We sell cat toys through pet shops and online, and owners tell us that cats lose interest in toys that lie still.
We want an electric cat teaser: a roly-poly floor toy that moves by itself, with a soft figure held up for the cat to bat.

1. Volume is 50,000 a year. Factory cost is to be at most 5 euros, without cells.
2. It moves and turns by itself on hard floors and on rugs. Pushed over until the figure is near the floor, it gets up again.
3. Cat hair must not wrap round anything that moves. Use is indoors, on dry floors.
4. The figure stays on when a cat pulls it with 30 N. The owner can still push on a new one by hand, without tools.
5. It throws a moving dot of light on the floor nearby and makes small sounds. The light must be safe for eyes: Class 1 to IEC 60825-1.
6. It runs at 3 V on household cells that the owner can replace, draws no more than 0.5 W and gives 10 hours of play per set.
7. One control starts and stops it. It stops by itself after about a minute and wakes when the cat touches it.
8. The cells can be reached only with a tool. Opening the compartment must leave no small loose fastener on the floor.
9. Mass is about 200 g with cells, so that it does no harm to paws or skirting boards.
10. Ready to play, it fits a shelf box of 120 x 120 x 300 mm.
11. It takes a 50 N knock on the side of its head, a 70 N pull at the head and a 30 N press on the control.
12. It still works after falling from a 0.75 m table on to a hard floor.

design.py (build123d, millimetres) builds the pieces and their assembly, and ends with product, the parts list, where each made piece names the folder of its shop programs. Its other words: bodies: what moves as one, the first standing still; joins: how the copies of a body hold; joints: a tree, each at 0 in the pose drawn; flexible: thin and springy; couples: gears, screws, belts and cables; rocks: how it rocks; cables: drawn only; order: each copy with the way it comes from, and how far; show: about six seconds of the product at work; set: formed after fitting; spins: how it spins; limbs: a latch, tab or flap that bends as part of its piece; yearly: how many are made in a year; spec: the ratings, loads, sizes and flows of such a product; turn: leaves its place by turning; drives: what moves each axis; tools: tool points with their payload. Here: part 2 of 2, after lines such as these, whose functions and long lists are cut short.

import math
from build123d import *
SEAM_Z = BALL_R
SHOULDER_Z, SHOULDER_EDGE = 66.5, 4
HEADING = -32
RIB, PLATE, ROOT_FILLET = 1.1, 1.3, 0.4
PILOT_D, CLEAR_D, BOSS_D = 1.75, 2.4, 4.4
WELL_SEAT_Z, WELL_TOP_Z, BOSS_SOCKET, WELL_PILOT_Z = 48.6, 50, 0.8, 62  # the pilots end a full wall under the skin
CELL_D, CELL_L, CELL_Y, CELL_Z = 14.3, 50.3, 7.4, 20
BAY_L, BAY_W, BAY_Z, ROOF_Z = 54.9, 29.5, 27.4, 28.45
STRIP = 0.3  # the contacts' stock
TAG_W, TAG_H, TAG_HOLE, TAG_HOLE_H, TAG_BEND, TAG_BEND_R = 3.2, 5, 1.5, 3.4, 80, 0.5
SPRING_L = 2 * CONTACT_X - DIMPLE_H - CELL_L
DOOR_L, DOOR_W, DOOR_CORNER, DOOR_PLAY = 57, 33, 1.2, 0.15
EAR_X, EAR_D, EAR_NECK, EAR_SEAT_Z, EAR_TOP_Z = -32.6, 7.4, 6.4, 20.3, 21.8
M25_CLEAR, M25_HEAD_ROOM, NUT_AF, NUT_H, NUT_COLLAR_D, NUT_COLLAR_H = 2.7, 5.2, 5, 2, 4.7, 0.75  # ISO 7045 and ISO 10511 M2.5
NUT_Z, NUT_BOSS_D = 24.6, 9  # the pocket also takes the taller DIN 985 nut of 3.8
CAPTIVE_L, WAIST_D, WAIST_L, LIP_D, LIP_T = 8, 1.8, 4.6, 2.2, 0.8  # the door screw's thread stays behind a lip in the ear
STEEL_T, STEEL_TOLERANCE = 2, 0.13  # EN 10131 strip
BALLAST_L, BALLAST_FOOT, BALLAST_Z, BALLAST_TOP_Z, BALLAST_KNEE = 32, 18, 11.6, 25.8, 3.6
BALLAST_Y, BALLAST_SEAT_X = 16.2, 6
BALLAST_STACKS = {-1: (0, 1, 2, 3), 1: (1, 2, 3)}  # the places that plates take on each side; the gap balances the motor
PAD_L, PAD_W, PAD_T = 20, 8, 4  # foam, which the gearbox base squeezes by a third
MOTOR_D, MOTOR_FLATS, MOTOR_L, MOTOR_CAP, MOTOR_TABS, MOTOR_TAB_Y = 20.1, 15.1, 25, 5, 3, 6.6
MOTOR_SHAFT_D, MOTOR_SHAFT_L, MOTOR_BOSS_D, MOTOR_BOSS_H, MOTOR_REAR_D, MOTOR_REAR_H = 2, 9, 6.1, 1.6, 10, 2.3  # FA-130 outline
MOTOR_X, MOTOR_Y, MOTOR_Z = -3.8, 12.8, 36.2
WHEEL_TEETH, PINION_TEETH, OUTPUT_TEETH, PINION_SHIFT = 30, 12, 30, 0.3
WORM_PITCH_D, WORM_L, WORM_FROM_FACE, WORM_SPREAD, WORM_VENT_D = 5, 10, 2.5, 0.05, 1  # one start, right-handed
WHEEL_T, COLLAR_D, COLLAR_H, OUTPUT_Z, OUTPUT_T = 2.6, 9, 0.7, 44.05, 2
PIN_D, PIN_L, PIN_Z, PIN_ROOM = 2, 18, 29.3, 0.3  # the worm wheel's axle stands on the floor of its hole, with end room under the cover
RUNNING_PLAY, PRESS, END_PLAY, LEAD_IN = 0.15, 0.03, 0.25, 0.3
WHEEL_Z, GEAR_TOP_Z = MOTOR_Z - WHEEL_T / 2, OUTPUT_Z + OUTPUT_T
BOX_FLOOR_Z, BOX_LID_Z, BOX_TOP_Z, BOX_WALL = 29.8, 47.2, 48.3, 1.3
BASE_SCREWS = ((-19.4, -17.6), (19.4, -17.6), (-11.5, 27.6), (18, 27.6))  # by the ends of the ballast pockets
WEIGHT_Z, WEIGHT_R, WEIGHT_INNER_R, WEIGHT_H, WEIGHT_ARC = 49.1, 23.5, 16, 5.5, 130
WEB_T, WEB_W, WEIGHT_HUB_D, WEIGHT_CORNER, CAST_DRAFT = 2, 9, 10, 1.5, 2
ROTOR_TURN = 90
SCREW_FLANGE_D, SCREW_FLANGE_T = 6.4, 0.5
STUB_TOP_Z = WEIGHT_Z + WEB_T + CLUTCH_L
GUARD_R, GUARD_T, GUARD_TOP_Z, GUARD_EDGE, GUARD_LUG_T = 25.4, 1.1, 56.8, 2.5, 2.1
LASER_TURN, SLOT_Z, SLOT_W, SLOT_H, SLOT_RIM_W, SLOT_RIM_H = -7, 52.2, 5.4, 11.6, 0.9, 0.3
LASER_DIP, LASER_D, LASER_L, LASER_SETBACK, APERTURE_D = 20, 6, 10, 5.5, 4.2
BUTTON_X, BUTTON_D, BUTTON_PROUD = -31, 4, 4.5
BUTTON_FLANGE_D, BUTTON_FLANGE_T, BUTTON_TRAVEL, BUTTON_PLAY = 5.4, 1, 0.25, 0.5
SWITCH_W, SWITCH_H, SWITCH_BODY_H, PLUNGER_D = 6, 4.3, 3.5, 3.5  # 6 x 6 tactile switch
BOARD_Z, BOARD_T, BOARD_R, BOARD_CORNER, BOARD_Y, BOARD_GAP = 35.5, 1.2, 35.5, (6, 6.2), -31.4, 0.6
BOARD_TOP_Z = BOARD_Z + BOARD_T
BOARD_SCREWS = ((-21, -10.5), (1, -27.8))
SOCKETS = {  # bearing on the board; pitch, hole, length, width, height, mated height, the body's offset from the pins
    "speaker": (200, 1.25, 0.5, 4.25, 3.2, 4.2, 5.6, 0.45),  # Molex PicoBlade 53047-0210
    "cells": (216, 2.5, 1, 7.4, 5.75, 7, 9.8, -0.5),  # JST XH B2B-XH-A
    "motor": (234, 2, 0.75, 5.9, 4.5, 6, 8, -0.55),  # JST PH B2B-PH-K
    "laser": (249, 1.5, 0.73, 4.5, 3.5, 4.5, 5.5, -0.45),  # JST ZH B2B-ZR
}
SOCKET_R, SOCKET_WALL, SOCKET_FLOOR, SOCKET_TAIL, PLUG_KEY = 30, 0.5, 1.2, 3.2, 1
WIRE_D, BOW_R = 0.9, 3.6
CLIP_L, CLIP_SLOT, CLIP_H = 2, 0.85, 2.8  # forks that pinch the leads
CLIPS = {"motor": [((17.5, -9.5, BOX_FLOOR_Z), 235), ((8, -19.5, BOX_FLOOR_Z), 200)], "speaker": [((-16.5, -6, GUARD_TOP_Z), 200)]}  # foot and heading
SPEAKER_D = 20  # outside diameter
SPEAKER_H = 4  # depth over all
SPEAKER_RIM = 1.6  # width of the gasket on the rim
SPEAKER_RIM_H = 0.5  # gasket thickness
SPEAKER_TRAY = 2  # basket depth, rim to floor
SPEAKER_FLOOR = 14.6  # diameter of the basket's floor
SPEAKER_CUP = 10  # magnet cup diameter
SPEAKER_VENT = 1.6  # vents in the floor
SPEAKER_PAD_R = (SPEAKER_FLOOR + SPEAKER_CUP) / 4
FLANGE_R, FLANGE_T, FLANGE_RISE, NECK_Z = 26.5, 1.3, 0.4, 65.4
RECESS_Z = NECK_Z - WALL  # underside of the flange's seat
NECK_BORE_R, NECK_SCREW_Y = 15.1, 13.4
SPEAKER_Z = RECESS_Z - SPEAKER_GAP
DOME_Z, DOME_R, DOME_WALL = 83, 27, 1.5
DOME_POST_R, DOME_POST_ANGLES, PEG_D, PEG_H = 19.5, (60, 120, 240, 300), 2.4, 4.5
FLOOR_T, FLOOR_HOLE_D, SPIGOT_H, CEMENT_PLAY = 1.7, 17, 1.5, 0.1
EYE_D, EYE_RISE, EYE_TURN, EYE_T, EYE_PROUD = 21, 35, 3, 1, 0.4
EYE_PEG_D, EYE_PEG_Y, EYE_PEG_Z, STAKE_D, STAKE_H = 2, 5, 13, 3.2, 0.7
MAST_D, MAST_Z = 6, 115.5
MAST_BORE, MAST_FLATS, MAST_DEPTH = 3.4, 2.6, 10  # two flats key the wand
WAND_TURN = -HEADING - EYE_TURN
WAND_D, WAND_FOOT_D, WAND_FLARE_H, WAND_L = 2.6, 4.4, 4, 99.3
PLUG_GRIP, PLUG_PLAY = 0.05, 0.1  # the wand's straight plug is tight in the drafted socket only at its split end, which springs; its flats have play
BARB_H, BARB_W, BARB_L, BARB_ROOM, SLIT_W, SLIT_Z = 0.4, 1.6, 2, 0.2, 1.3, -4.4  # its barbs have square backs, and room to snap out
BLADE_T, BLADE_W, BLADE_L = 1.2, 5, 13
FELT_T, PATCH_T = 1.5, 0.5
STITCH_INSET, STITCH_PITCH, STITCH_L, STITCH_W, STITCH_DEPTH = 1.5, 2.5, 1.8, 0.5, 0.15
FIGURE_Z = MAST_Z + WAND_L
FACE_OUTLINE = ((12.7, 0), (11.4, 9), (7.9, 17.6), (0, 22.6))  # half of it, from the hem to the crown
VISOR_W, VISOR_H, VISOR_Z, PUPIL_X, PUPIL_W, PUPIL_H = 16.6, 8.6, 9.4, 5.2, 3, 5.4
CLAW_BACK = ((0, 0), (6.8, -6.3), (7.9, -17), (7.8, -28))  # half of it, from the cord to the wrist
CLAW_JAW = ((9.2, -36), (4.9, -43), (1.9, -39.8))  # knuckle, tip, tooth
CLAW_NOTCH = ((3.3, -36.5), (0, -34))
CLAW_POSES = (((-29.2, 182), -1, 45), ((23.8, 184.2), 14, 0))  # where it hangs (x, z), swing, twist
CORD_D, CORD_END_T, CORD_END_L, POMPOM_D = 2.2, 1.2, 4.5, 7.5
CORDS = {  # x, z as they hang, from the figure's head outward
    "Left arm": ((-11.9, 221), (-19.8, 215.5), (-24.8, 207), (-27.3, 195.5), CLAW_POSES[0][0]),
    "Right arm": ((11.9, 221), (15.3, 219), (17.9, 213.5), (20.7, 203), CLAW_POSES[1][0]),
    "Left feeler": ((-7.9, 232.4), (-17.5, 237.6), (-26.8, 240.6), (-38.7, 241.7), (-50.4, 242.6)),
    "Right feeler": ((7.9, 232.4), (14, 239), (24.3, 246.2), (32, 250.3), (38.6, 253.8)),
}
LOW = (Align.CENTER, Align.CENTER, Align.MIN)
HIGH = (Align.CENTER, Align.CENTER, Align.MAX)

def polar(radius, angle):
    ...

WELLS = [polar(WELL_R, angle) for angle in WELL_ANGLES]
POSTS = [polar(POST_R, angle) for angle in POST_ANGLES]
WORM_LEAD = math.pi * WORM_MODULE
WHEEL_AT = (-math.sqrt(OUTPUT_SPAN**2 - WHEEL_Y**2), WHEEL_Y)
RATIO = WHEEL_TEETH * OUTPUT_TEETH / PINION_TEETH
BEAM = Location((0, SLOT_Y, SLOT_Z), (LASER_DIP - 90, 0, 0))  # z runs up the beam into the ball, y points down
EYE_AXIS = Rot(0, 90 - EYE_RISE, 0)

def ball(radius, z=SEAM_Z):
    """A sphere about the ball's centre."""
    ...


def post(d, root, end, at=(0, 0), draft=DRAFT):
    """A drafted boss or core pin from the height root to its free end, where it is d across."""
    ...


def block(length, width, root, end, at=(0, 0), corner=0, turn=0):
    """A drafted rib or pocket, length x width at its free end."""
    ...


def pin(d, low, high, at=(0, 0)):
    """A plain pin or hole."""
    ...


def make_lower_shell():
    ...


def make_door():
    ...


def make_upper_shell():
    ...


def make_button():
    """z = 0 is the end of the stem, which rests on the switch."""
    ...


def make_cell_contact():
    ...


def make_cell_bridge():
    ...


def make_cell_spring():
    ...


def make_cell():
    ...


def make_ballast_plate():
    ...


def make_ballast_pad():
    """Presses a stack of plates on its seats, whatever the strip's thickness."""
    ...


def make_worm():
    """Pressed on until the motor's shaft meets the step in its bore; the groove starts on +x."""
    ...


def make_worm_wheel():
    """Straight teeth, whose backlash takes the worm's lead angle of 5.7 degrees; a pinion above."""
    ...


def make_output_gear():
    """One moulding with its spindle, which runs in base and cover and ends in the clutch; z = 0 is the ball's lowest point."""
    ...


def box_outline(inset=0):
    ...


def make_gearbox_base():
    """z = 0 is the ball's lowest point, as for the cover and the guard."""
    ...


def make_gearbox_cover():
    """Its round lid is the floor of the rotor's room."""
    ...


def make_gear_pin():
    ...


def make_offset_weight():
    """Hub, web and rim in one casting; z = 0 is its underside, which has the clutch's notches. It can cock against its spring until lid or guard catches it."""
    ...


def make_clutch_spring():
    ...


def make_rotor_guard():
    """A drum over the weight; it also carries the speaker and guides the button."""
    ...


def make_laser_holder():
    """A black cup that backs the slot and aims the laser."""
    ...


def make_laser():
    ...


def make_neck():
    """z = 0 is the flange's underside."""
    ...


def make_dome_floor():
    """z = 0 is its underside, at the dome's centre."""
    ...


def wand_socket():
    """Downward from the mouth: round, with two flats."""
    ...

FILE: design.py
def make_dome():
    """Origin at the sphere's centre; the eye looks toward +x."""
    inner, top = DOME_R - DOME_WALL, MAST_Z - DOME_Z
    with BuildPart() as dome:
        with BuildSketch(Plane.XZ) as section:
            with BuildLine():
                for radius in (inner, DOME_R):
                    ThreePointArc((radius, 0), polar(radius, 45), (0, radius))
                Line((inner, 0), (DOME_R, 0))
                Line((0, inner), (0, DOME_R))
            make_face()
            fillet(section.vertices().sort_by(Axis.X)[-1], 0.4)
        revolve(axis=Axis.Z)
        # socket for the wand
        add(post(MAST_D - 0.1, DOME_R - 1, top))
        fillet(dome.edges().sort_by(Axis.Z)[-1], 0.5)
        add(post(MAST_BORE + 2 * RIB + 0.1, DOME_R - 1, top - MAST_DEPTH))
        add(Location((0, 0, top), (0, 0, WAND_TURN)) * wand_socket(), mode=Mode.SUBTRACT)
        # hollow posts are cemented on the floor's pegs
        for angle in DOME_POST_ANGLES:
            at = polar(DOME_POST_R, angle)
            tube = post(PEG_D + 2, DOME_R, FLOOR_T, at) - post(PEG_D, 0, FLOOR_T + PEG_H, at) - post(PEG_D - 0.4, FLOOR_T + PEG_H, 14, at)
            add(tube & ball(DOME_R - DOME_WALL / 2, 0))
        # bevelled seat of the eye, and level holes for its pegs
        add(eye_bevel(0.1) - ball(DOME_R + EYE_PROUD - EYE_T, 0), mode=Mode.SUBTRACT)
        for y in (-EYE_PEG_Y, EYE_PEG_Y):
            add(eye_peg(EYE_PEG_D + 0.1, y, 3, 3), mode=Mode.SUBTRACT)
    return dome.part


def eye_bevel(play):
    """The cone in which the eye sits; it opens wide enough to be drawn along x."""
    rim, slope = math.sqrt(DOME_R**2 - (EYE_D / 2) ** 2), math.tan(math.radians(EYE_RISE + 3))
    return EYE_AXIS * Solid.make_cone(EYE_D / 2 + play - 3 * slope, EYE_D / 2 + play + 4 * slope, 7, Plane.XY.offset(rim - 3))


def eye_peg(d, y, inward, outward):
    """A level pin that reaches so far each way from the dome's inner face."""
    x = math.sqrt((DOME_R - DOME_WALL) ** 2 - y**2 - EYE_PEG_Z**2)
    return Solid.make_cylinder(d / 2, inward + outward, Plane((x - inward, y, EYE_PEG_Z), z_dir=(1, 0, 0)))


def eye_cap():
    outer, edge = DOME_R + EYE_PROUD, EYE_D / 2
    rim, slope = math.sqrt(DOME_R**2 - edge**2), math.tan(math.radians(EYE_RISE + 3))
    with BuildPart() as cap:
        with BuildSketch(Plane.XZ) as section:
            Circle(outer)
            Circle(outer - EYE_T, mode=Mode.SUBTRACT)
            Polygon((0, rim - 3), (edge - 3 * slope, rim - 3), (edge, rim), (edge, outer + 1), (0, outer + 1), align=None, mode=Mode.INTERSECT)
            fillet(section.vertices().group_by(Axis.X)[-1].sort_by(Axis.Y)[-1], 0.4)
        revolve(axis=Axis.Z)
    return EYE_AXIS * cap.part


def make_eye():
    """Origin at the dome's centre; its two pegs are staked inside the dome."""
    inner = DOME_R - DOME_WALL
    with BuildPart() as eye:
        add(eye_cap())
        for y in (-EYE_PEG_Y, EYE_PEG_Y):
            add((eye_peg(EYE_PEG_D, y, 3, 3) & ball(DOME_R - 0.2, 0)) - ball(inner - STAKE_H / 2, 0))
            add((eye_peg(STAKE_D, y, 3, 3) & ball(inner, 0)) - ball(inner - STAKE_H, 0))
    return eye.part


# Wand and figure; felt is cut flat in XY


def make_wand():
    """z = 0 is the socket's mouth; the split plug snaps in behind the socket; the figure is sewn round the barbed blade at the tip."""
    plug, rod, foot, barb = (MAST_BORE + PLUG_GRIP) / 2, WAND_D / 2, WAND_FOOT_D / 2, MAST_BORE / 2 + BARB_H
    catch = -MAST_DEPTH - BARB_ROOM
    low = catch - BARB_L
    with BuildPart() as barbs:
        with BuildSketch(Plane.XZ):
            Polygon((0, low), (plug - LEAD_IN, low), (barb, catch - 0.4), (barb, catch), (0, catch), align=None)
        revolve(axis=Axis.Z)
        Box(2 * MAST_D, BARB_W, 4 * MAST_DEPTH, mode=Mode.INTERSECT)
    with BuildPart() as wand:
        with BuildSketch(Plane.XZ):
            Polygon((0, 0), (foot, 0), (foot, 0.6), (rod, WAND_FLARE_H), (rod, WAND_L - 1), (BLADE_T / 2 - 0.1, WAND_L + 0.6), (0, WAND_L + 0.6), align=None)
        revolve(axis=Axis.Z)
        add(pin(2 * plug, catch, 0) & block(2 * MAST_BORE, MAST_FLATS - PLUG_PLAY, 0, catch))
        add(barbs.part)
        with BuildSketch(Plane.XZ):
            with Locations((0, SLIT_Z - MAST_DEPTH)):
                SlotOverall(2 * MAST_DEPTH, SLIT_W, rotation=90)
        extrude(amount=MAST_D, both=True, mode=Mode.SUBTRACT)
        with BuildSketch(Plane((0, 0, WAND_L), x_dir=(1, 0, 0), z_dir=(0, -1, 0))) as blade:
            neck, hook = rod - 0.05, BLADE_L - 5
            Polygon((-neck, -1.5), (neck, -1.5), (neck, hook), (BLADE_W / 2, hook), (0.9, BLADE_L), (-0.9, BLADE_L), (-BLADE_W / 2, hook), (-neck, hook), align=None)
            fillet(blade.vertices().group_by(Axis.Y)[-1], 0.6)
        extrude(amount=BLADE_T / 2, both=True)
    return wand.part


def stitched(outline):
    """A felt panel as sewn: the stitches of its seam draw its outer face in."""
    seam = outline.wire().offset_2d(-STITCH_INSET)
    count = round(seam.length / STITCH_PITCH)
    places = [(k + 0.5) / count for k in range(count)]
    with BuildPart() as panel:
        extrude(outline, FELT_T, dir=(0, 0, 1))
        with BuildSketch(Plane.XY.offset(FELT_T)):
            with Locations(*[Plane(seam @ at, x_dir=seam % at, z_dir=(0, 0, 1)) for at in places]):
                SlotOverall(STITCH_L, STITCH_W)
        extrude(amount=-STITCH_DEPTH, mode=Mode.SUBTRACT)
    return panel.part


def make_head_panel():
    with BuildSketch() as outline:
        with BuildLine():
            Spline(*FACE_OUTLINE, tangents=((-0.1, 1), (-1, 0)))
            Line((0, 0), FACE_OUTLINE[0])
            mirror(about=Plane.YZ)
        make_face()
    return stitched(outline.sketch)


def make_claw_panel():
    with BuildSketch() as outline:
        with BuildLine():
            Spline(*CLAW_BACK, *CLAW_JAW[:2], tangents=((1, 0), (-1, -0.8)))
            Line(*CLAW_JAW[1:])
            ThreePointArc(CLAW_JAW[2], *CLAW_NOTCH)
            mirror(about=Plane.YZ)
        make_face()
    return stitched(outline.sketch)


def make_visor():
    with BuildPart() as visor:
        with BuildSketch():
            RectangleRounded(VISOR_W, VISOR_H, 0.5)
        extrude(amount=PATCH_T)
    return visor.part


def make_visor_eye():
    with BuildPart() as pupil:
        with BuildSketch():
            Ellipse(PUPIL_W / 2, PUPIL_H / 2)
        extrude(amount=PATCH_T)
    return pupil.part


def cord_path(name):
    return Edge.make_spline([Vector(x, 0, z) for x, z in CORDS[name]])


def make_cord(name, twist=None):
    """Braided cord as it hangs; an end that is sewn between two felts lies flat."""
    path = cord_path(name)
    with BuildPart() as cord:
        with BuildSketch(Plane(path @ 0, z_dir=path % 0)):
            Circle(CORD_D / 2)
        sweep(path=path)
        for end, way, turn in ((0, -1, 0), (1, 1, twist)):
            along = Plane(path @ end, x_dir=(0, 1, 0), z_dir=way * (path % end))
            with BuildSketch(along.offset(-0.3)):
                if turn is None:
                    Circle(CORD_END_T / 2)
                else:
                    SlotOverall(CORD_D - 0.2, CORD_END_T, rotation=90 - turn)
            extrude(amount=CORD_END_L)
    return cord.part


def make_pompom():
    with BuildPart() as pompom:
        Sphere(POMPOM_D / 2)
        with Locations((0, 0, 1)):
            Cylinder(CORD_END_T / 2, POMPOM_D, align=HIGH, mode=Mode.SUBTRACT)
    return pompom.part


# Board and bought parts


def board_outline():
    """It lies round the gearbox, from the button to the laser."""
    with BuildSketch() as outline:
        Circle(BOARD_R)
        with Locations(BOARD_CORNER):
            Rectangle(2 * BOARD_R, BOARD_CORNER[1] - BOARD_Y, align=(Align.MAX, Align.MAX), mode=Mode.INTERSECT)
        fillet(outline.vertices(), 1)
        add(box_outline(-BOARD_GAP), mode=Mode.SUBTRACT)
    return outline.sketch


def socket_place(load):
    """On the board's top, outside the rotor's guard; x runs along the row of pins, and -y outward."""
    return Rot(0, 0, SOCKETS[load][0]) * Location((SOCKET_R, 0, 0), (0, 0, 90))


def socket_pins(load):
    return [(socket_place(load) * Pos(side * SOCKETS[load][1] / 2, 0, 0)).position for side in (-1, 1)]


def make_board():
    with BuildPart() as board:
        extrude(board_outline(), BOARD_T)
        with Locations(*BOARD_SCREWS):
            Hole(CLEAR_D / 2)
        for load, (_, _, hole, *_) in SOCKETS.items():
            with Locations(*socket_pins(load)):
                Hole(hole / 2)
    return board.part


def plug_nose(load):
    """What enters the socket, with its key."""
    _, _, _, length, width, height, _, shift = SOCKETS[load]
    with BuildPart() as nose:
        with BuildSketch(Plane.XY.offset(SOCKET_FLOOR)):
            with Locations((0, shift)):
                Rectangle(length - 2 * SOCKET_WALL, width - 2 * SOCKET_WALL)
            with Locations((0, shift + width / 2)):
                Rectangle(PLUG_KEY, 2 * SOCKET_WALL, align=(Align.CENTER, Align.MAX))
        extrude(amount=height - SOCKET_FLOOR)
    return nose.part


def socket_posts(load):
    _, pitch, hole, _, _, height, *_ = SOCKETS[load]
    return [pin(hole - 0.2, -SOCKET_TAIL, height - 1, (side * pitch / 2, 0)) for side in (-1, 1)]


def make_socket(load):
    _, _, _, length, width, height, _, shift = SOCKETS[load]
    with BuildPart() as socket:
        with Locations((0, shift)):
            Box(length, width, height, align=LOW)
        add(plug_nose(load), mode=Mode.SUBTRACT)
        add(socket_posts(load))
    return socket.part


def make_plug(load):
    _, _, _, length, width, height, mated, shift = SOCKETS[load]
    with BuildPart() as plug:
        add(plug_nose(load))
        with Locations((0, shift, height)):
            Box(length, width, mated - height, align=LOW)
        add(socket_posts(load), mode=Mode.SUBTRACT)
    return plug.part


def make_switch_body():
    side = SWITCH_W / 2
    with BuildPart() as body:
        Box(SWITCH_W, SWITCH_W, SWITCH_BODY_H, align=LOW)
        with Locations((0, 0, SWITCH_BODY_H)):
            Cylinder(PLUNGER_D / 2 + 0.05, 0.8 + BUTTON_TRAVEL, align=HIGH, mode=Mode.SUBTRACT)
        with GridLocations(2 * side + 1.4, 4.5, 2, 2):
            Box(1.6, 0.7, 0.3, align=LOW)
    return body.part


def make_switch_plunger():
    with BuildPart() as plunger:
        add(pin(PLUNGER_D, SWITCH_BODY_H - 0.8, SWITCH_H))
        chamfer(plunger.edges().sort_by(Axis.Z)[-1], 0.15)
    return plunger.part


def make_motor():
    """z = 0 is the can's front; the flats face y."""
    with BuildPart() as motor:
        for less, front, length in ((0, 0, MOTOR_L - MOTOR_CAP), (1, MOTOR_CAP - MOTOR_L, MOTOR_CAP)):  # can, end cap
            with BuildSketch(Plane.XY.offset(front)):
                Circle((MOTOR_D - less) / 2)
                Rectangle(MOTOR_D + 1, MOTOR_FLATS - less, mode=Mode.INTERSECT)
            extrude(amount=-length)
        fillet(motor.faces().sort_by(Axis.Z)[-1].edges(), 0.9)
        add(pin(MOTOR_BOSS_D, 0, MOTOR_BOSS_H))
        add(pin(MOTOR_REAR_D, -MOTOR_L - MOTOR_REAR_H, -MOTOR_L))
        add(pin(MOTOR_SHAFT_D + 0.04, -2.6, MOTOR_BOSS_H), mode=Mode.SUBTRACT)
        with Locations(*[(x, 0, -MOTOR_L) for x in (-MOTOR_TAB_Y, MOTOR_TAB_Y)]):
            Box(0.4, 2, MOTOR_TABS, align=HIGH)
    return motor.part


def make_motor_shaft():
    with BuildPart() as shaft:
        add(pin(MOTOR_SHAFT_D, -2.5, MOTOR_SHAFT_L))
        chamfer(shaft.edges().sort_by(Axis.Z)[-1], 0.2)
    return shaft.part


def make_speaker_basket():
    a, b, g = SPEAKER_D / 2 - SPEAKER_RIM - 0.8, SPEAKER_FLOOR / 2, -SPEAKER_RIM_H
    with BuildPart() as basket:
        with BuildSketch(Plane.XZ):  # 0.5 mm sheet, pressed to a tray with a flat rim
            with BuildLine():
                Polyline((0, -SPEAKER_TRAY), (b, -SPEAKER_TRAY), (a, g), (SPEAKER_D / 2, g), (SPEAKER_D / 2, g - 0.5), (a + 0.5, g - 0.5), (b + 0.4, -SPEAKER_TRAY - 0.5), (0, -SPEAKER_TRAY - 0.5), close=True)
            make_face()
        revolve(axis=Axis.Z)
        with PolarLocations((SPEAKER_CUP + SPEAKER_FLOOR) / 4, 6):
            Cylinder(SPEAKER_VENT / 2, 100, mode=Mode.SUBTRACT)
        with Locations((0, 0, -SPEAKER_H)):
            Cylinder(SPEAKER_CUP / 2, SPEAKER_H - SPEAKER_TRAY, align=(Align.CENTER, Align.CENTER, Align.MIN))  # the magnet in its cup
        fillet(basket.edges().group_by(Axis.Z)[0], 0.5)
    return basket.part


def make_speaker_cone():
    a, g, c = SPEAKER_D / 2 - SPEAKER_RIM, -SPEAKER_RIM_H, SPEAKER_CUP * 0.36
    roll, low = 0.07 * SPEAKER_D, -SPEAKER_TRAY + 0.6
    with BuildPart() as cone:
        with BuildSketch(Plane.XZ):  # rim, roll, cone and dome: one curve drawn twice, 0.25 mm apart
            with BuildLine():
                for up in (0, 0.25):
                    Line((a - 0.02, g + up), (a - 0.8, g + up))
                    ThreePointArc((a - 0.8, g + up), (a - 0.8 - roll / 2, g + up + 0.1 * roll), (a - 0.8 - roll, g + up))
                    Line((a - 0.8 - roll, g + up), (c, low + up))
                    ThreePointArc((c, low + up), (c / 2, low + up + 0.19 * c), (0, low + up + 0.25 * c))
                Line((a - 0.02, g), (a - 0.02, g + 0.25))
                Line((0, low + 0.25 * c), (0, low + 0.25 * c + 0.25))
            make_face()
        revolve(axis=Axis.Z)
    return cone.part


def make_speaker_gasket():
    with BuildPart() as gasket:
        Cylinder(SPEAKER_D / 2, SPEAKER_RIM_H, align=(Align.CENTER, Align.CENTER, Align.MAX))
        Cylinder(SPEAKER_D / 2 - SPEAKER_RIM, SPEAKER_RIM_H, align=(Align.CENTER, Align.CENTER, Align.MAX), mode=Mode.SUBTRACT)
    return gasket.part


def make_speaker_terminals():
    wide = (SPEAKER_FLOOR - SPEAKER_CUP) / 2 - 0.6
    with BuildPart() as terminals:
        with Locations((0, -(SPEAKER_FLOOR + SPEAKER_CUP) / 4, -SPEAKER_TRAY - 0.5)):
            Box(SPEAKER_CUP * 0.38, wide, 0.6, align=(Align.CENTER, Align.CENTER, Align.MAX))
        with Locations((-SPEAKER_CUP * 0.1, -(SPEAKER_FLOOR + SPEAKER_CUP) / 4, -SPEAKER_TRAY - 1.1), (SPEAKER_CUP * 0.1, -(SPEAKER_FLOOR + SPEAKER_CUP) / 4, -SPEAKER_TRAY - 1.1)):
            Cylinder(min(wide, SPEAKER_CUP * 0.2) * 0.4, 0.2, align=(Align.CENTER, Align.CENTER, Align.MAX))  # solder
    return terminals.part


def make_screw(d, length, head_d, head_h, point):
    """A pan head screw with a cross recess; z = 0 is under the head."""
    with BuildPart() as screw:
        Cylinder(head_d / 2, head_h, align=LOW)
        fillet(screw.edges().sort_by(Axis.Z)[-1], head_h / 2)
        Cylinder(d / 2, length, align=HIGH)
        chamfer(screw.edges().sort_by(Axis.Z)[0], point)
        with Locations((0, 0, head_h)):
            for turn in (0, 90):
                Box(d, 0.5, head_h / 2, align=HIGH, rotation=(0, 0, turn), mode=Mode.SUBTRACT)
    return screw.part


def make_door_screw():
    """A captive screw: threaded only beyond its waist."""
    with BuildPart() as screw:
        add(make_screw(2.5, CAPTIVE_L, 5, 2.1, 0.3))
        add(pin(M25_CLEAR, -WAIST_L, 0) - pin(WAIST_D, -WAIST_L, 0), mode=Mode.SUBTRACT)
    return screw.part


def make_clutch_screw():
    """A washer-head tapping screw; the clutch spring bears under its flange."""
    with BuildPart() as screw:
        add(make_screw(2.2, 6.5, 4.2, 1.8, 0.8))
        add(pin(SCREW_FLANGE_D, 0, SCREW_FLANGE_T))
    return screw.part


def make_nut():
    with BuildPart() as nut:
        with BuildSketch():
            RegularPolygon(NUT_AF / 2, 6, major_radius=False)
        extrude(amount=NUT_H)
        add(pin(NUT_COLLAR_D, NUT_H, NUT_H + NUT_COLLAR_H))
        Hole(2.5 / 2)
    return nut.part


# Places


def meshed(turn, teeth, other_teeth, bearing):
    """How a gear must be turned to mesh with one that is turned so, and from which it lies at this bearing."""
    return bearing + 180 + 180 / other_teeth + (bearing - turn) * teeth / other_teeth


TOY = Rot(0, 0, HEADING)
WHEEL_TURN = 90  # a tooth points at the worm
WORM_TURN = 180 - 360 * (MOTOR_X - WORM_FROM_FACE - WHEEL_AT[0]) / WORM_LEAD
OUTPUT_TURN = meshed(WHEEL_TURN, PINION_TEETH, OUTPUT_TEETH, math.degrees(math.atan2(-WHEEL_AT[1], -WHEEL_AT[0])))
MOTOR = TOY * Plane((MOTOR_X, MOTOR_Y, MOTOR_Z), x_dir=(0, 1, 0), z_dir=(-1, 0, 0)).location
ROTOR = TOY * Rot(0, 0, OUTPUT_TURN + 360 / OUTPUT_TEETH * round((ROTOR_TURN - OUTPUT_TURN) * OUTPUT_TEETH / 360))
LASER = Rot(0, 0, LASER_TURN) * BEAM
SPEAKER = Location((0, 0, SPEAKER_Z), (0, 0, SOCKETS["speaker"][0] + 90))
CONNECTORS = {load: TOY * Pos(0, 0, BOARD_TOP_Z) * socket_place(load) for load in SOCKETS}
HEAD = TOY * Location((0, 0, DOME_Z), (0, 0, EYE_TURN))
SWITCH = TOY * Location((BUTTON_X, 0, BOARD_TOP_Z), (0, 0, 90))
UPRIGHT, OVER = Rot(90, 0, 0), Rot(180, 0, 0)
FIGURE, BACK_AND_FRONT = Pos(0, 0, FIGURE_Z) * UPRIGHT, (Rot(0, 180, 0), Location())
CLAWS = [Pos(x, 0, z) * Rot(0, -swing, 0) * Rot(0, 0, twist) * UPRIGHT for (x, z), swing, twist in CLAW_POSES]
POMPOMS = [Plane(path @ 1 + (path % 1) * (POMPOM_D / 2 - 0.2), z_dir=path % 1).location for path in map(cord_path, ("Left feeler", "Right feeler"))]


def bay_end(end, y):
    """On the front (1) or back (-1) wall of the bay, looking along a cell."""
    return TOY * Plane((end * BAY_L / 2, y, CELL_Z), x_dir=(0, -end, 0), z_dir=(-end, 0, 0)).location


MINUS_ENDS = [bay_end(-1, -CELL_Y) * Pos(0, 0, STRIP), bay_end(1, CELL_Y) * Pos(0, 0, STRIP)]
BALLAST = [TOY * Pos(0, side * (BALLAST_Y + (k + 0.5) * STEEL_T) + STEEL_T / 2, BALLAST_Z) * UPRIGHT for side, places in BALLAST_STACKS.items() for k in places]

if __name__ == "__main__":
    tapping = make_screw(2.2, 6.5, 4.2, 1.8, 0.8)
    ballast, pad, contact, spring, cell = make_ballast_plate(), make_ballast_pad(), make_cell_contact(), make_cell_spring(), make_cell()
    head_panel, claw_panel, pupil, pompom = make_head_panel(), make_claw_panel(), make_visor_eye(), make_pompom()
    assembly = Compound(children=[
        TOY * make_lower_shell(),  # Lower shell-1
        TOY * make_upper_shell(),  # Upper shell-1
        *[TOY * Pos(*at, WELL_SEAT_Z) * OVER * tapping for at in WELLS],  # Shell screw
        TOY * make_door(),  # Door-1
        TOY * Pos(EAR_X, 0, EAR_SEAT_Z) * OVER * make_door_screw(),  # Door screw-1
        TOY * Pos(EAR_X, 0, NUT_Z) * make_nut(),  # Door nut-1
        *[bay_end(-1, y) * contact for y in (-CELL_Y, CELL_Y)],  # Cell contact
        bay_end(1, 0) * make_cell_bridge(),  # Cell bridge-1
        *[place * spring for place in MINUS_ENDS],  # Cell spring
        *[place * Pos(0, 0, SPRING_L) * cell for place in MINUS_ENDS],  # Cell
        *[place * ballast for place in BALLAST],  # Ballast plate
        *[TOY * Pos(0, side * (BALLAST_Y + PAD_W / 2), BALLAST_TOP_Z) * pad for side in BALLAST_STACKS],  # Ballast pad
        TOY * make_gearbox_base(),  # Gearbox base-1
        *[TOY * Pos(*at, BOX_FLOOR_Z) * tapping for at in BASE_SCREWS],  # Gearbox screw
        TOY * make_gearbox_cover(),  # Gearbox cover-1
        MOTOR * make_motor(),  # Motor-1
        MOTOR * make_motor_shaft(),  # Motor shaft-1
        MOTOR * Location((0, 0, WORM_FROM_FACE), (0, 0, WORM_TURN)) * make_worm(),  # Worm-1
        TOY * Pos(*WHEEL_AT, PIN_Z) * make_gear_pin(),  # Gear pin-1
        TOY * Location((*WHEEL_AT, WHEEL_Z), (0, 0, WHEEL_TURN)) * make_worm_wheel(),  # Worm wheel-1
        ROTOR * make_output_gear(),  # Output gear-1
        ROTOR * Pos(0, 0, WEIGHT_Z) * make_offset_weight(),  # Offset weight-1
        ROTOR * Pos(0, 0, WEIGHT_Z + WEB_T) * make_clutch_spring(),  # Clutch spring-1
        ROTOR * Pos(0, 0, STUB_TOP_Z) * make_clutch_screw(),  # Clutch screw-1
        TOY * make_rotor_guard(),  # Rotor guard-1
        *[TOY * Pos(*at, BOX_TOP_Z + GUARD_LUG_T) * tapping for at in POSTS],  # Cover screw
        TOY * LASER * make_laser_holder(),  # Laser holder-1
        TOY * LASER * Pos(0, 0, LASER_SETBACK) * make_laser(),  # Laser-1
        TOY * SPEAKER * make_speaker_basket(),  # Speaker basket-1
        TOY * SPEAKER * make_speaker_cone(),  # Speaker cone-1
        TOY * SPEAKER * make_speaker_gasket(),  # Speaker gasket-1
        TOY * SPEAKER * make_speaker_terminals(),  # Speaker terminals-1
        TOY * Pos(0, 0, BOARD_Z) * make_board(),  # Board-1
        *[TOY * Pos(*at, BOARD_TOP_Z) * tapping for at in BOARD_SCREWS],  # Board screw
        CONNECTORS["cells"] * make_socket("cells"),  # Cells socket-1
        CONNECTORS["cells"] * make_plug("cells"),  # Cells plug-1
        CONNECTORS["motor"] * make_socket("motor"),  # Motor socket-1
        CONNECTORS["motor"] * make_plug("motor"),  # Motor plug-1
        CONNECTORS["laser"] * make_socket("laser"),  # Laser socket-1
        CONNECTORS["laser"] * make_plug("laser"),  # Laser plug-1
        CONNECTORS["speaker"] * make_socket("speaker"),  # Speaker socket-1
        CONNECTORS["speaker"] * make_plug("speaker"),  # Speaker plug-1
        SWITCH * make_switch_body(),  # Switch-1
        SWITCH * make_switch_plunger(),  # Switch plunger-1
        SWITCH * Pos(0, 0, SWITCH_H) * make_button(),  # Button-1

        TOY * Pos(0, 0, NECK_Z) * make_neck(),  # Neck-1
        *[TOY * Pos(0, y, RECESS_Z) * OVER * tapping for y in (-NECK_SCREW_Y, NECK_SCREW_Y)],  # Neck screw
        TOY * Pos(0, 0, DOME_Z) * make_dome_floor(),  # Dome floor-1
        *[TOY * Pos(0, y, DOME_Z + FLOOR_T) * tapping for y in (-NECK_SCREW_Y, NECK_SCREW_Y)],  # Floor screw
        HEAD * make_dome(),  # Dome-1
        HEAD * make_eye(),  # Eye-1
        Pos(0, 0, MAST_Z) * make_wand(),  # Wand-1
        *[FIGURE * side * head_panel for side in BACK_AND_FRONT],  # Head panel
        FIGURE * Pos(0, VISOR_Z, FELT_T) * make_visor(),  # Visor-1
        *[FIGURE * Pos(x, VISOR_Z, FELT_T + PATCH_T) * pupil for x in (-PUPIL_X, PUPIL_X)],  # Visor eye
        Location() * make_cord("Left arm", CLAW_POSES[0][2]),  # Left arm cord-1
        Location() * make_cord("Right arm", CLAW_POSES[1][2]),  # Right arm cord-1
        Location() * make_cord("Left feeler"),  # Left feeler cord-1
        Location() * make_cord("Right feeler"),  # Right feeler cord-1
        *[place * side * claw_panel for place in CLAWS for side in BACK_AND_FRONT],  # Claw panel
        *[place * pompom for place in POMPOMS],  # Pompom
    ])


def point(*at):
    """A point or direction of the body, as the toy stands."""
    return list((TOY * Pos(*at)).position)


def in_clip(load, number, pole):
    """Where a wire enters and leaves a clip, on its way from the plug; the two lie one above the other."""
    foot, turn = CLIPS[load][number]
    along = -Vector(*polar(1, turn))
    return [(Vector(foot) + Vector(0, 0, (WIRE_D + 0.05) * (pole + 0.7)) + along * (end * CLIP_L / 2), along) for end in (-1, 1)]


def lead(load, pole, way, end, heading, under=False):
    """A wire from one pole of a plug, along its way of points and numbered clips, to a terminal that it meets on this heading."""
    top, out = socket_pins(load)[pole] + Vector(0, 0, BOARD_TOP_Z + SOCKETS[load][6]), Vector(polar(BOW_R, SOCKETS[load][0]))
    stations = [(top, Vector(UP))]
    if under:  # it bows over the board's rim, and runs on beneath the board
        bow = Edge.make_three_point_arc(top, top + out + Vector(UP) * BOW_R, top + 2 * out)
        stations += [(bow @ (k / 4), bow % (k / 4)) for k in range(1, 5)] + [(bow @ 1 + Vector(DOWN) * SOCKETS[load][6], Vector(DOWN))]
    for at in way:
        stations += in_clip(load, at, pole) if isinstance(at, int) else [(Vector(at), None)]
    points, headings = map(list, zip(*stations, (Vector(end), Vector(heading))))
    for k, to in enumerate(headings):
        if to is None:
            headings[k] = (points[k + 1] - points[k - 1]).normalized()
    return {"d": WIRE_D, "finish": ("red rubber", "black rubber")[pole], "through": [["body", point(*at), point(*to)] for at, to in zip(points, headings)]}


def copies(name, count):
    return [f"{name}-{k + 1}" for k in range(count)]


def put(names, way=None, travel=20):
    return {"put": names if isinstance(names, list) else [names], **({"from": way, "travel": travel} if way else {})}


def moulded(folder, finish, material="ABS"):
    return {"folder": folder, "material": material, "finish": finish}


UP, DOWN, FRONT = [0, 0, 1], [0, 0, -1], [0, -1, 0]
WHITE, BLACK, FELT = "white plastic", "black plastic", "#c4c0c8 felt"
MOTOR_NAME, SWITCH_NAME, CORD_NAME = "small brushed DC motor 130, 6 V, 12500 rpm", "tactile switch 6 x 6 x 4.3, surface mount, 3.5 N", "braided polyester cord 2.2 mm"
SPEAKER_NAME = "small loudspeaker 20 x 4, 32 ohm, 0.25 W"
CONNECTOR_NAMES = {
    "cells": ("JST XH header B2B-XH-A, 2 poles, 3 A", "JST XH plug XHP-2, 2 poles, 3 A, keyed", 0.16),
    "motor": ("JST PH header B2B-PH-K, 2 poles, 2 A", "JST PH plug PHR-2, 2 poles, 2 A, keyed", 0.11),
    "laser": ("JST ZH header B2B-ZR, 2 poles, 1 A", "JST ZH plug ZHR-2, 2 poles, 1 A, keyed", 0.05),
    "speaker": ("Molex PicoBlade header 53047-0210, 2 poles, 1 A", "Molex PicoBlade plug 51021-0200, 2 poles, 1 A, keyed", 0.04),
}  # socket, plug, grams of each
MOTOR_RATED, MOTOR_RPM, GEAR_EFFICIENCY, CLUTCH_SLIP = 0.0003, 3750, 0.35, 0.018  # N m and rpm of the 6 V winding on 2.3 V, nearly unloaded; N m
ROTOR_SPEED, CONE = MOTOR_RPM * 6 / RATIO, 33  # degrees a second; the lean at which the ball then rolls round
SPIN_SPEED = ROTOR_SPEED * (1 - math.cos(math.radians(CONE)))
TAG_X, TAG_Z, TERMINAL_X = -BAY_L / 2 - TAG_BEND_R / 2, ROOF_Z + WIRE_D / 2, MOTOR_X + MOTOR_L + MOTOR_TABS - 0.6
LASER_PADS = [(LASER * Pos(x, 0, LASER_SETBACK + LASER_L)).position for x in (-0.8, 0.8)]
LASER_AXIS = LASER.z_axis.direction
SPEAKER_PADS = [(SPEAKER * Pos(x, -SPEAKER_PAD_R, -SPEAKER_TRAY - 1.7)).position for x in (-1, 1)]
SPEAKER_COPIES = [f"Speaker {part}-1" for part in ("basket", "cone", "gasket", "terminals")]
SOCKET_COPIES, PLUG_COPIES = ([f"{load.title()} {part}-1" for load in SOCKETS] for part in ("socket", "plug"))
CORD_COPIES = [f"{name} cord-1" for name in CORDS]
FIGURE_COPIES = [*copies("Head panel", 2), "Visor-1", *copies("Visor eye", 2), *CORD_COPIES, *copies("Claw panel", 4), *copies("Pompom", 2)]

product = {
    "name": "Roly-poly electric cat teaser",
    "yearly": 50000,
    "pieces": {
        "Lower shell": moulded("lower_shell", WHITE),
        "Upper shell": moulded("upper_shell", WHITE),
        "Door": moulded("door", WHITE),
        "Button": moulded("button", WHITE),
        "Neck": moulded("neck", BLACK),
        "Dome floor": moulded("dome_floor", WHITE),
        "Dome": moulded("dome", WHITE),
        "Eye": {**moulded("eye", BLACK), "set": True},
        "Laser holder": moulded("laser_holder", BLACK),
        "Wand": moulded("wand", BLACK, "PA6"),
        "Gearbox base": moulded("gearbox_base", "#e6e0cc plastic", "PA6"),
        "Gearbox cover": moulded("gearbox_cover", "#e6e0cc plastic", "PA6"),
        "Rotor guard": moulded("rotor_guard", BLACK),
        "Worm": moulded("worm", WHITE, "acetal (POM)"),
        "Worm wheel": moulded("worm_wheel", "#eee8d0 plastic", "PA6"),
        "Output gear": moulded("output_gear", WHITE, "acetal (POM)"),
        "Offset weight": moulded("offset_weight", "zinc", "zinc"),
        "Clutch spring": {"folder": "clutch_spring", "material": "spring steel", "finish": "steel"},
        "Ballast plate": {"folder": "ballast_plate", "material": "steel DC01", "finish": "zinc steel"},
        "Ballast pad": {"folder": "ballast_pad", "material": "foam", "finish": "black foam"},
        "Cell contact": {"folder": "cell_contact", "material": "brass C260", "finish": "nickel", "set": True},
        "Cell bridge": {"folder": "cell_bridge", "material": "brass C260", "finish": "nickel", "set": True},
        "Cell spring": {"folder": "cell_spring", "material": "spring steel", "finish": "nickel"},
        "Board": {"folder": "board", "material": "FR4", "finish": "green"},
        "Head panel": {"folder": "head_panel", "material": "felt", "finish": FELT},
        "Claw panel": {"folder": "claw_panel", "material": "felt", "finish": FELT},
        "Visor": {"folder": "visor", "material": "felt", "finish": "black felt"},
        "Visor eye": {"folder": "visor_eye", "material": "felt", "finish": "#a01820 felt"},
        **{f"{name} cord": {"bought": CORD_NAME, "material": "polyester fabric", "finish": "black fabric", "grams": 0.15} for name in CORDS},
        "Pompom": {"bought": "polyester pompom 7.5 mm", "material": "polyester fabric", "finish": "white felt", "grams": 0.03},
        "Motor": {"bought": MOTOR_NAME, "material": "steel", "finish": "zinc steel", "grams": 16.6},
        "Motor shaft": {"bought": MOTOR_NAME, "material": "steel", "finish": "steel", "grams": 0.27},
        "Laser": {"bought": "laser diode module 6 x 10, 650 nm, class 1, 3 V 0.06 W, with its own current limit", "material": "brass", "finish": "brass", "grams": 1.2},
        "Speaker basket": {"bought": SPEAKER_NAME, "material": "zinc steel", "finish": "zinc steel", "grams": 2.4},
        "Speaker cone": {"bought": SPEAKER_NAME, "material": "paper or polyester film", "finish": "black", "grams": 0.08, "flexible": True},
        "Speaker gasket": {"bought": SPEAKER_NAME, "material": "grey board", "finish": "grey", "grams": 0.04},
        "Speaker terminals": {"bought": SPEAKER_NAME, "material": "epoxy board with solder pads", "finish": "green", "grams": 0.01},
        "Switch": {"bought": SWITCH_NAME, "material": "pa6", "finish": BLACK, "grams": 0.25},
        "Switch plunger": {"bought": SWITCH_NAME, "material": "pom", "finish": "grey plastic", "grams": 0.03},
        **{f"{load.title()} socket": {"bought": socket, "material": "pa6", "finish": "#f0ead8 plastic", "grams": grams} for load, (socket, _, grams) in CONNECTOR_NAMES.items()},
        **{f"{load.title()} plug": {"bought": plug, "material": "pa6", "finish": WHITE, "grams": grams} for load, (_, plug, grams) in CONNECTOR_NAMES.items()},
        "Cell": {"bought": "CELL AA", "grams": 23},
        "Gear pin": {"bought": "steel gear axle 2 h8 x 18 +-0.1, ends chamfered", "material": "steel", "finish": "steel", "grams": 0.44},
        "Door screw": {"bought": "captive pan head screw M2.5 x 8, cross recess", "material": "steel", "finish": "zinc steel", "grams": 0.47, "threads": [{"male": True, "d": 2.5, "pitch": 0.45, "from": [0, 0, -WAIST_L], "to": [0, 0, -CAPTIVE_L]}]},
        "Clutch screw": {"bought": "washer head tapping screw 2.2 x 6.5, cross recess", "material": "steel", "finish": "zinc steel", "grams": 0.4, "threads": [{"male": True, "d": 2.2, "pitch": -1, "from": [0, 0, 0], "to": [0, 0, -6.5]}]},
        "Door nut": {"bought": "ISO10511 M2.5"},
        **{f"{name} screw": {"bought": "TAPPING 2.2x6.5"} for name in ("Shell", "Cover", "Gearbox", "Board", "Neck", "Floor")},
    },
    "bodies": {
        "body": [],
        "rotor": ["Output gear-1", "Offset weight-1", "Clutch spring-1", "Clutch screw-1"],
        "wheel": ["Worm wheel-1"],
        "armature": ["Motor shaft-1", "Worm-1"],
        "button": ["Button-1", "Switch plunger-1"],
    },
    "joins": [
        ["Worm-1", "Motor shaft-1", "press"],
        ["Gear pin-1", "Gearbox base-1", "press"],  # crush ribs hold it upright; the cover shuts it in
        *[[contact, "Lower shell-1", "stake"] for contact in (*copies("Cell contact", 2), "Cell bridge-1")],  # their tags are bent over, not upset
        ["Ballast pad-1", "Ballast plate-2", "glue"],  # the foam is self-adhesive
        ["Ballast pad-2", "Ballast plate-6", "glue"],
        ["Cell spring-1", "Cell contact-1", "solder"],
        ["Cell spring-2", "Cell bridge-1", "solder"],
        ["Laser-1", "Laser holder-1", "glue"],
        ["Laser holder-1", "Lower shell-1", "glue"],  # solvent cement
        ["Speaker basket-1", "Rotor guard-1", "glue"],
        ["Switch-1", "Board-1", "solder"],
        *[[socket, "Board-1", "solder"] for socket in SOCKET_COPIES],
        *[[plug, socket, "press"] for plug, socket in zip(PLUG_COPIES, SOCKET_COPIES)],  # they pull out against a friction lock
        ["Eye-1", "Dome-1", "stake"],
        ["Dome-1", "Dome floor-1", "glue"],  # solvent cement
        ["Wand-1", "Dome-1", "snap"],
        ["Head panel-1", "Head panel-2", "sew"],
        *[[held, panel, "sew"] for held in ("Wand-1", *CORD_COPIES) for panel in copies("Head panel", 2)],
        ["Visor-1", "Head panel-2", "sew"],
        *[[pupil, "Visor-1", "sew"] for pupil in copies("Visor eye", 2)],
        *[[f"Claw panel-{2 * k + 1}", f"Claw panel-{2 * k + 2}", "sew"] for k in (0, 1)],
        *[[panel, CORD_COPIES[k // 2], "sew"] for k, panel in enumerate(copies("Claw panel", 4))],
        *[[pompom, cord, "sew"] for pompom, cord in zip(copies("Pompom", 2), CORD_COPIES[2:])],
    ],
    "joints": [
        {"name": "rotor", "type": "hinge", "on": "body", "moves": "rotor", "at": [0, 0, OUTPUT_Z], "axis": UP},
        {"name": "wheel", "type": "hinge", "on": "body", "moves": "wheel", "at": point(*WHEEL_AT, MOTOR_Z), "axis": UP},
        {"name": "motor", "type": "hinge", "on": "body", "moves": "armature", "at": point(MOTOR_X, MOTOR_Y, MOTOR_Z), "axis": point(-1, 0, 0)},
        {"name": "button", "type": "slide", "on": "body", "moves": "button", "at": point(BUTTON_X, 0, SHOULDER_Z), "axis": DOWN, "range": [0, BUTTON_TRAVEL]},  # the button only rests on the plunger, and is free to rise by its play
    ],
    "couples": [
        {"follows": "wheel", "drive": "rotor", "ratio": -OUTPUT_TEETH / PINION_TEETH, "between": ["Worm wheel-1", "Output gear-1"]},
        {"follows": "motor", "drive": "wheel", "ratio": -WHEEL_TEETH, "between": ["Worm-1", "Worm wheel-1"]},
    ],
    "drives": [{"joint": "rotor", "by": ["Motor-1", "Motor shaft-1"], "rated": MOTOR_RATED * RATIO * GEAR_EFFICIENCY, "peak": CLUTCH_SLIP, "speed": ROTOR_SPEED, "brake": False}],
    "rocks": {"axis": [0, 1, 0], "centre": [0, 0, SEAM_Z], "range": [-85, 85]},
    "spins": {"axis": UP, "at": [0, 0, SEAM_Z]},
    "limbs": [{"name": "wand", "of": "Wand-1", "box": [[-5, -5, 2 * WAND_FLARE_H], [5, 5, WAND_L + BLADE_L + 1]], "at": [0, 0, MAST_Z + 2 * WAND_FLARE_H], "axis": [0, 1, 0], "range": [-45, 45], "with": FIGURE_COPIES}],
    "tools": [{"on": "Wand-1", "at": [0, 0, FIGURE_Z + VISOR_Z], "payload_kg": 0.002}],
    # One rail: 3 V from two AA cells in series, through the contacts, the "cells" lead, a 0.5 A resettable fuse and MOSFET Q4, which blocks reversed cells.
    # It gives 0.15 A running. The motor has 6 ohms, so that even stalled it leaves the timer chip 1.9 V from spent cells (2.3 V behind 1.2 ohms); 10 ohms and 47 uF smooth the chip's supply.
    # Motor, 0.1 A, 0.5 A stalled: MOSFET Q1 (5 A) with flyback diode, "motor" lead. Laser, 20 mA: transistor Q2, "laser" lead. Speaker, 90 mA peak: transistor Q3, "speaker" lead.
    # The button's switch and the vibration switch are inputs of the timer chip on the board; a one-second press of the button and the timer cut all three loads.
    # The chip measures its supply and pulses Q1 for a mean 2.3 V, reached in a 2 s ramp: the weight turns steadily at 50 rpm for a minute, and again at a touch.
    # All leads are 28 AWG, red for plus, and end in keyed plugs. They lie outside the rotor's drum, and none goes to the upper shell.
    "cables": [
        lead("cells", 0, [(-29.7, -16.9, 31.3), (-26.5, -10, 31.1), (-25.4, -2.1, 32.3), (-26.3, 3.7, 31.4)], (TAG_X, CELL_Y, TAG_Z), (-0.3, 0.6, -0.7), under=True),
        lead("cells", 1, [(-29.4, -20.7, 31.2), (-29.9, -16.3, 29.8), (-29.9, -11.2, 30.6)], (TAG_X, -CELL_Y, TAG_Z), (0.7, 0.6, -0.45), under=True),
        lead("motor", 0, [(-18.7, -27.8, 30.5), (-9.9, -24.3, 32.5), (-1.1, -22.5, 32.5), 1, 0, (25.4, -0.9, 32), (28.8, 8, 35.1), (28, 15.7, 36.6)], (TERMINAL_X, MOTOR_Y + MOTOR_TAB_Y, MOTOR_Z), (-1, 0.3, 0), under=True),
        lead("motor", 1, [(-16.7, -28.5, 30.7), (-8.8, -25.5, 32.3), (-0.8, -23.1, 33.8), 1, 0, (24.2, -3, 33.7), (26.2, 2, 35.5)], (TERMINAL_X, MOTOR_Y - MOTOR_TAB_Y, MOTOR_Z), (-1, 0.6, 0), under=True),
        lead("laser", 0, [(-12.7, -26.2, 51.7), (-12.9, -21.6, 58.1), (-8.6, -18.9, 60.2), (-4.2, -21.5, 59.5)], LASER_PADS[0], -LASER_AXIS),
        lead("laser", 1, [(-10.7, -27.2, 52.4), (-11.5, -22, 59.8), (-7, -18.2, 61.7), (-2.2, -20.8, 59.9)], LASER_PADS[1], -LASER_AXIS),
        lead("speaker", 0, [(-27.6, -9.3, 52), (-23.5, -8.3, 57), 0], SPEAKER_PADS[0], (1, 0.4, 0.3)),
        lead("speaker", 1, [(-27.7, -10.7, 52.5), (-24, -9, 58.2), 0], SPEAKER_PADS[1], (1, 0.4, 0.3)),
    ],
    "order": [
        {"group": "minus contact", "steps": [put("Cell contact-1"), put("Cell spring-1", point(1, 0, 0), 5)]},
        {"group": "bridge", "steps": [put("Cell bridge-1"), put("Cell spring-2", point(-1, 0, 0), 5)]},
        {"group": "motor", "steps": [put(["Motor-1", "Motor shaft-1"]), put("Worm-1", point(-1, 0, 0), 8)]},
        {"group": "dome", "steps": [put("Dome-1"), put("Eye-1", list(HEAD.x_axis.direction), 8)]},
        {"group": "laser", "steps": [put("Laser holder-1"), put("Laser-1", point(*LASER_AXIS), 10)]},
        {"group": "board", "steps": [put("Board-1"), put(["Switch-1", "Switch plunger-1"], UP), put(SOCKET_COPIES, UP)]},
        {"group": "top", "steps": [
            put("Upper shell-1"), put("Neck-1", UP), put(copies("Neck screw", 2), DOWN, 30), put("Dome floor-1", UP), put(copies("Floor screw", 2), UP), put("@dome", UP),
        ]},
        {"group": "teaser", "steps": [
            put("Head panel-1"), put(["Wand-1", *CORD_COPIES], FRONT), put("Head panel-2", FRONT), put("Visor-1", FRONT), put(copies("Visor eye", 2), FRONT),
            *[put(panel, list(CLAWS[k // 2].z_axis.direction * (2 * (k % 2) - 1)), 6) for k, panel in enumerate(copies("Claw panel", 4))],
            *[put(pompom, list(place.z_axis.direction), 8) for pompom, place in zip(copies("Pompom", 2), POMPOMS)],
        ]},
        put("Lower shell-1"),
        put("@minus contact", DOWN, 30),
        put("Cell contact-2", DOWN, 30),
        put("@bridge", DOWN, 30),  # the tags are bent over, and the cells' lead is soldered to them from above
        put("Door nut-1", UP, 30),
        *[put(plate, UP, 40) for plate in copies("Ballast plate", len(BALLAST))],
        put(copies("Ballast pad", 2), UP, 30),
        put("Gearbox base-1", UP, 30),
        put(copies("Gearbox screw", len(BASE_SCREWS)), UP, 35),
        put("Gear pin-1", UP, 25),
        put("@motor", UP, 25),  # with its lead, which is laid in the two forks
        put("Worm wheel-1", UP),
        put("Output gear-1", UP, 25),
        put("@board", UP, 25),
        put(copies("Board screw", 2), UP, 25),
        put("Gearbox cover-1", UP),
        put("Offset weight-1", UP),
        put("Clutch spring-1", UP),
        put("Clutch screw-1", UP),
        put("Rotor guard-1", UP),
        put(copies("Cover screw", len(POSTS)), UP),
        put(SPEAKER_COPIES, UP),
        put("@laser", UP),
        put(PLUG_COPIES, UP, 25),
        put("Button-1", UP, 25),
        put("@top", UP, 30),
        put(copies("Shell screw", len(WELLS)), DOWN, 45),
        put(copies("Cell", 2), DOWN, 30),
        {"put": ["Door-1"], "turn": {"at": point(DOOR_L / 2, 0, 11), "axis": point(0, -1, 0), "angle": 5}, "path": [point(-1.6, 0, -2), [0, 0, -20]]},
        put("Door screw-1", DOWN),  # it cuts its way through the lip once
        put("@teaser", UP, 13),
    ],
    "show": [
        {"move": {"button": BUTTON_TRAVEL}, "seconds": 0.2},
        {"move": {"button": 0}, "light": True, "seconds": 0.2},
        *[{"move": {"rotor": round(t * ROTOR_SPEED), "spin": -round(t * SPIN_SPEED), "rock": round(min(t, 1) * CONE * math.sin(math.radians(t * (ROTOR_SPEED - SPIN_SPEED))), 1)}, "seconds": 0.25, "steady": True} for t in (k / 4 for k in range(1, 22))],
        {"move": {"rock": -45, "wand": -26}, "seconds": 0.4},
        {"move": {"rock": 0, "wand": 0}, "seconds": 0.6},
    ],
    "spec": {"grams": 200, "volts": 3, "watts": 0.5, "run_hours": 10, "loads": [
        {"joint": "button", "newtons": 30},  # a hard press
        {"on": "Dome-1", "newtons": 50, "way": point(0, 1, 0), "at": point(0, -DOME_R, DOME_Z + 5)},  # a knock
        {"on": "Dome-1", "newtons": 70, "way": UP},  # a tug at the head
        {"on": "Door-1", "newtons": 25, "way": DOWN},  # the cells rebound in a fall
        {"on": "Offset weight-1", "newtons": 30, "way": DOWN},  # its inertia in a fall
        {"on": "Rotor guard-1", "newtons": 30, "way": UP},  # the drive's, in a fall on the head
        {"on": "Gearbox cover-1", "newtons": 30, "way": point(0, -1, 0)},  # and against a wall
    ]},
}
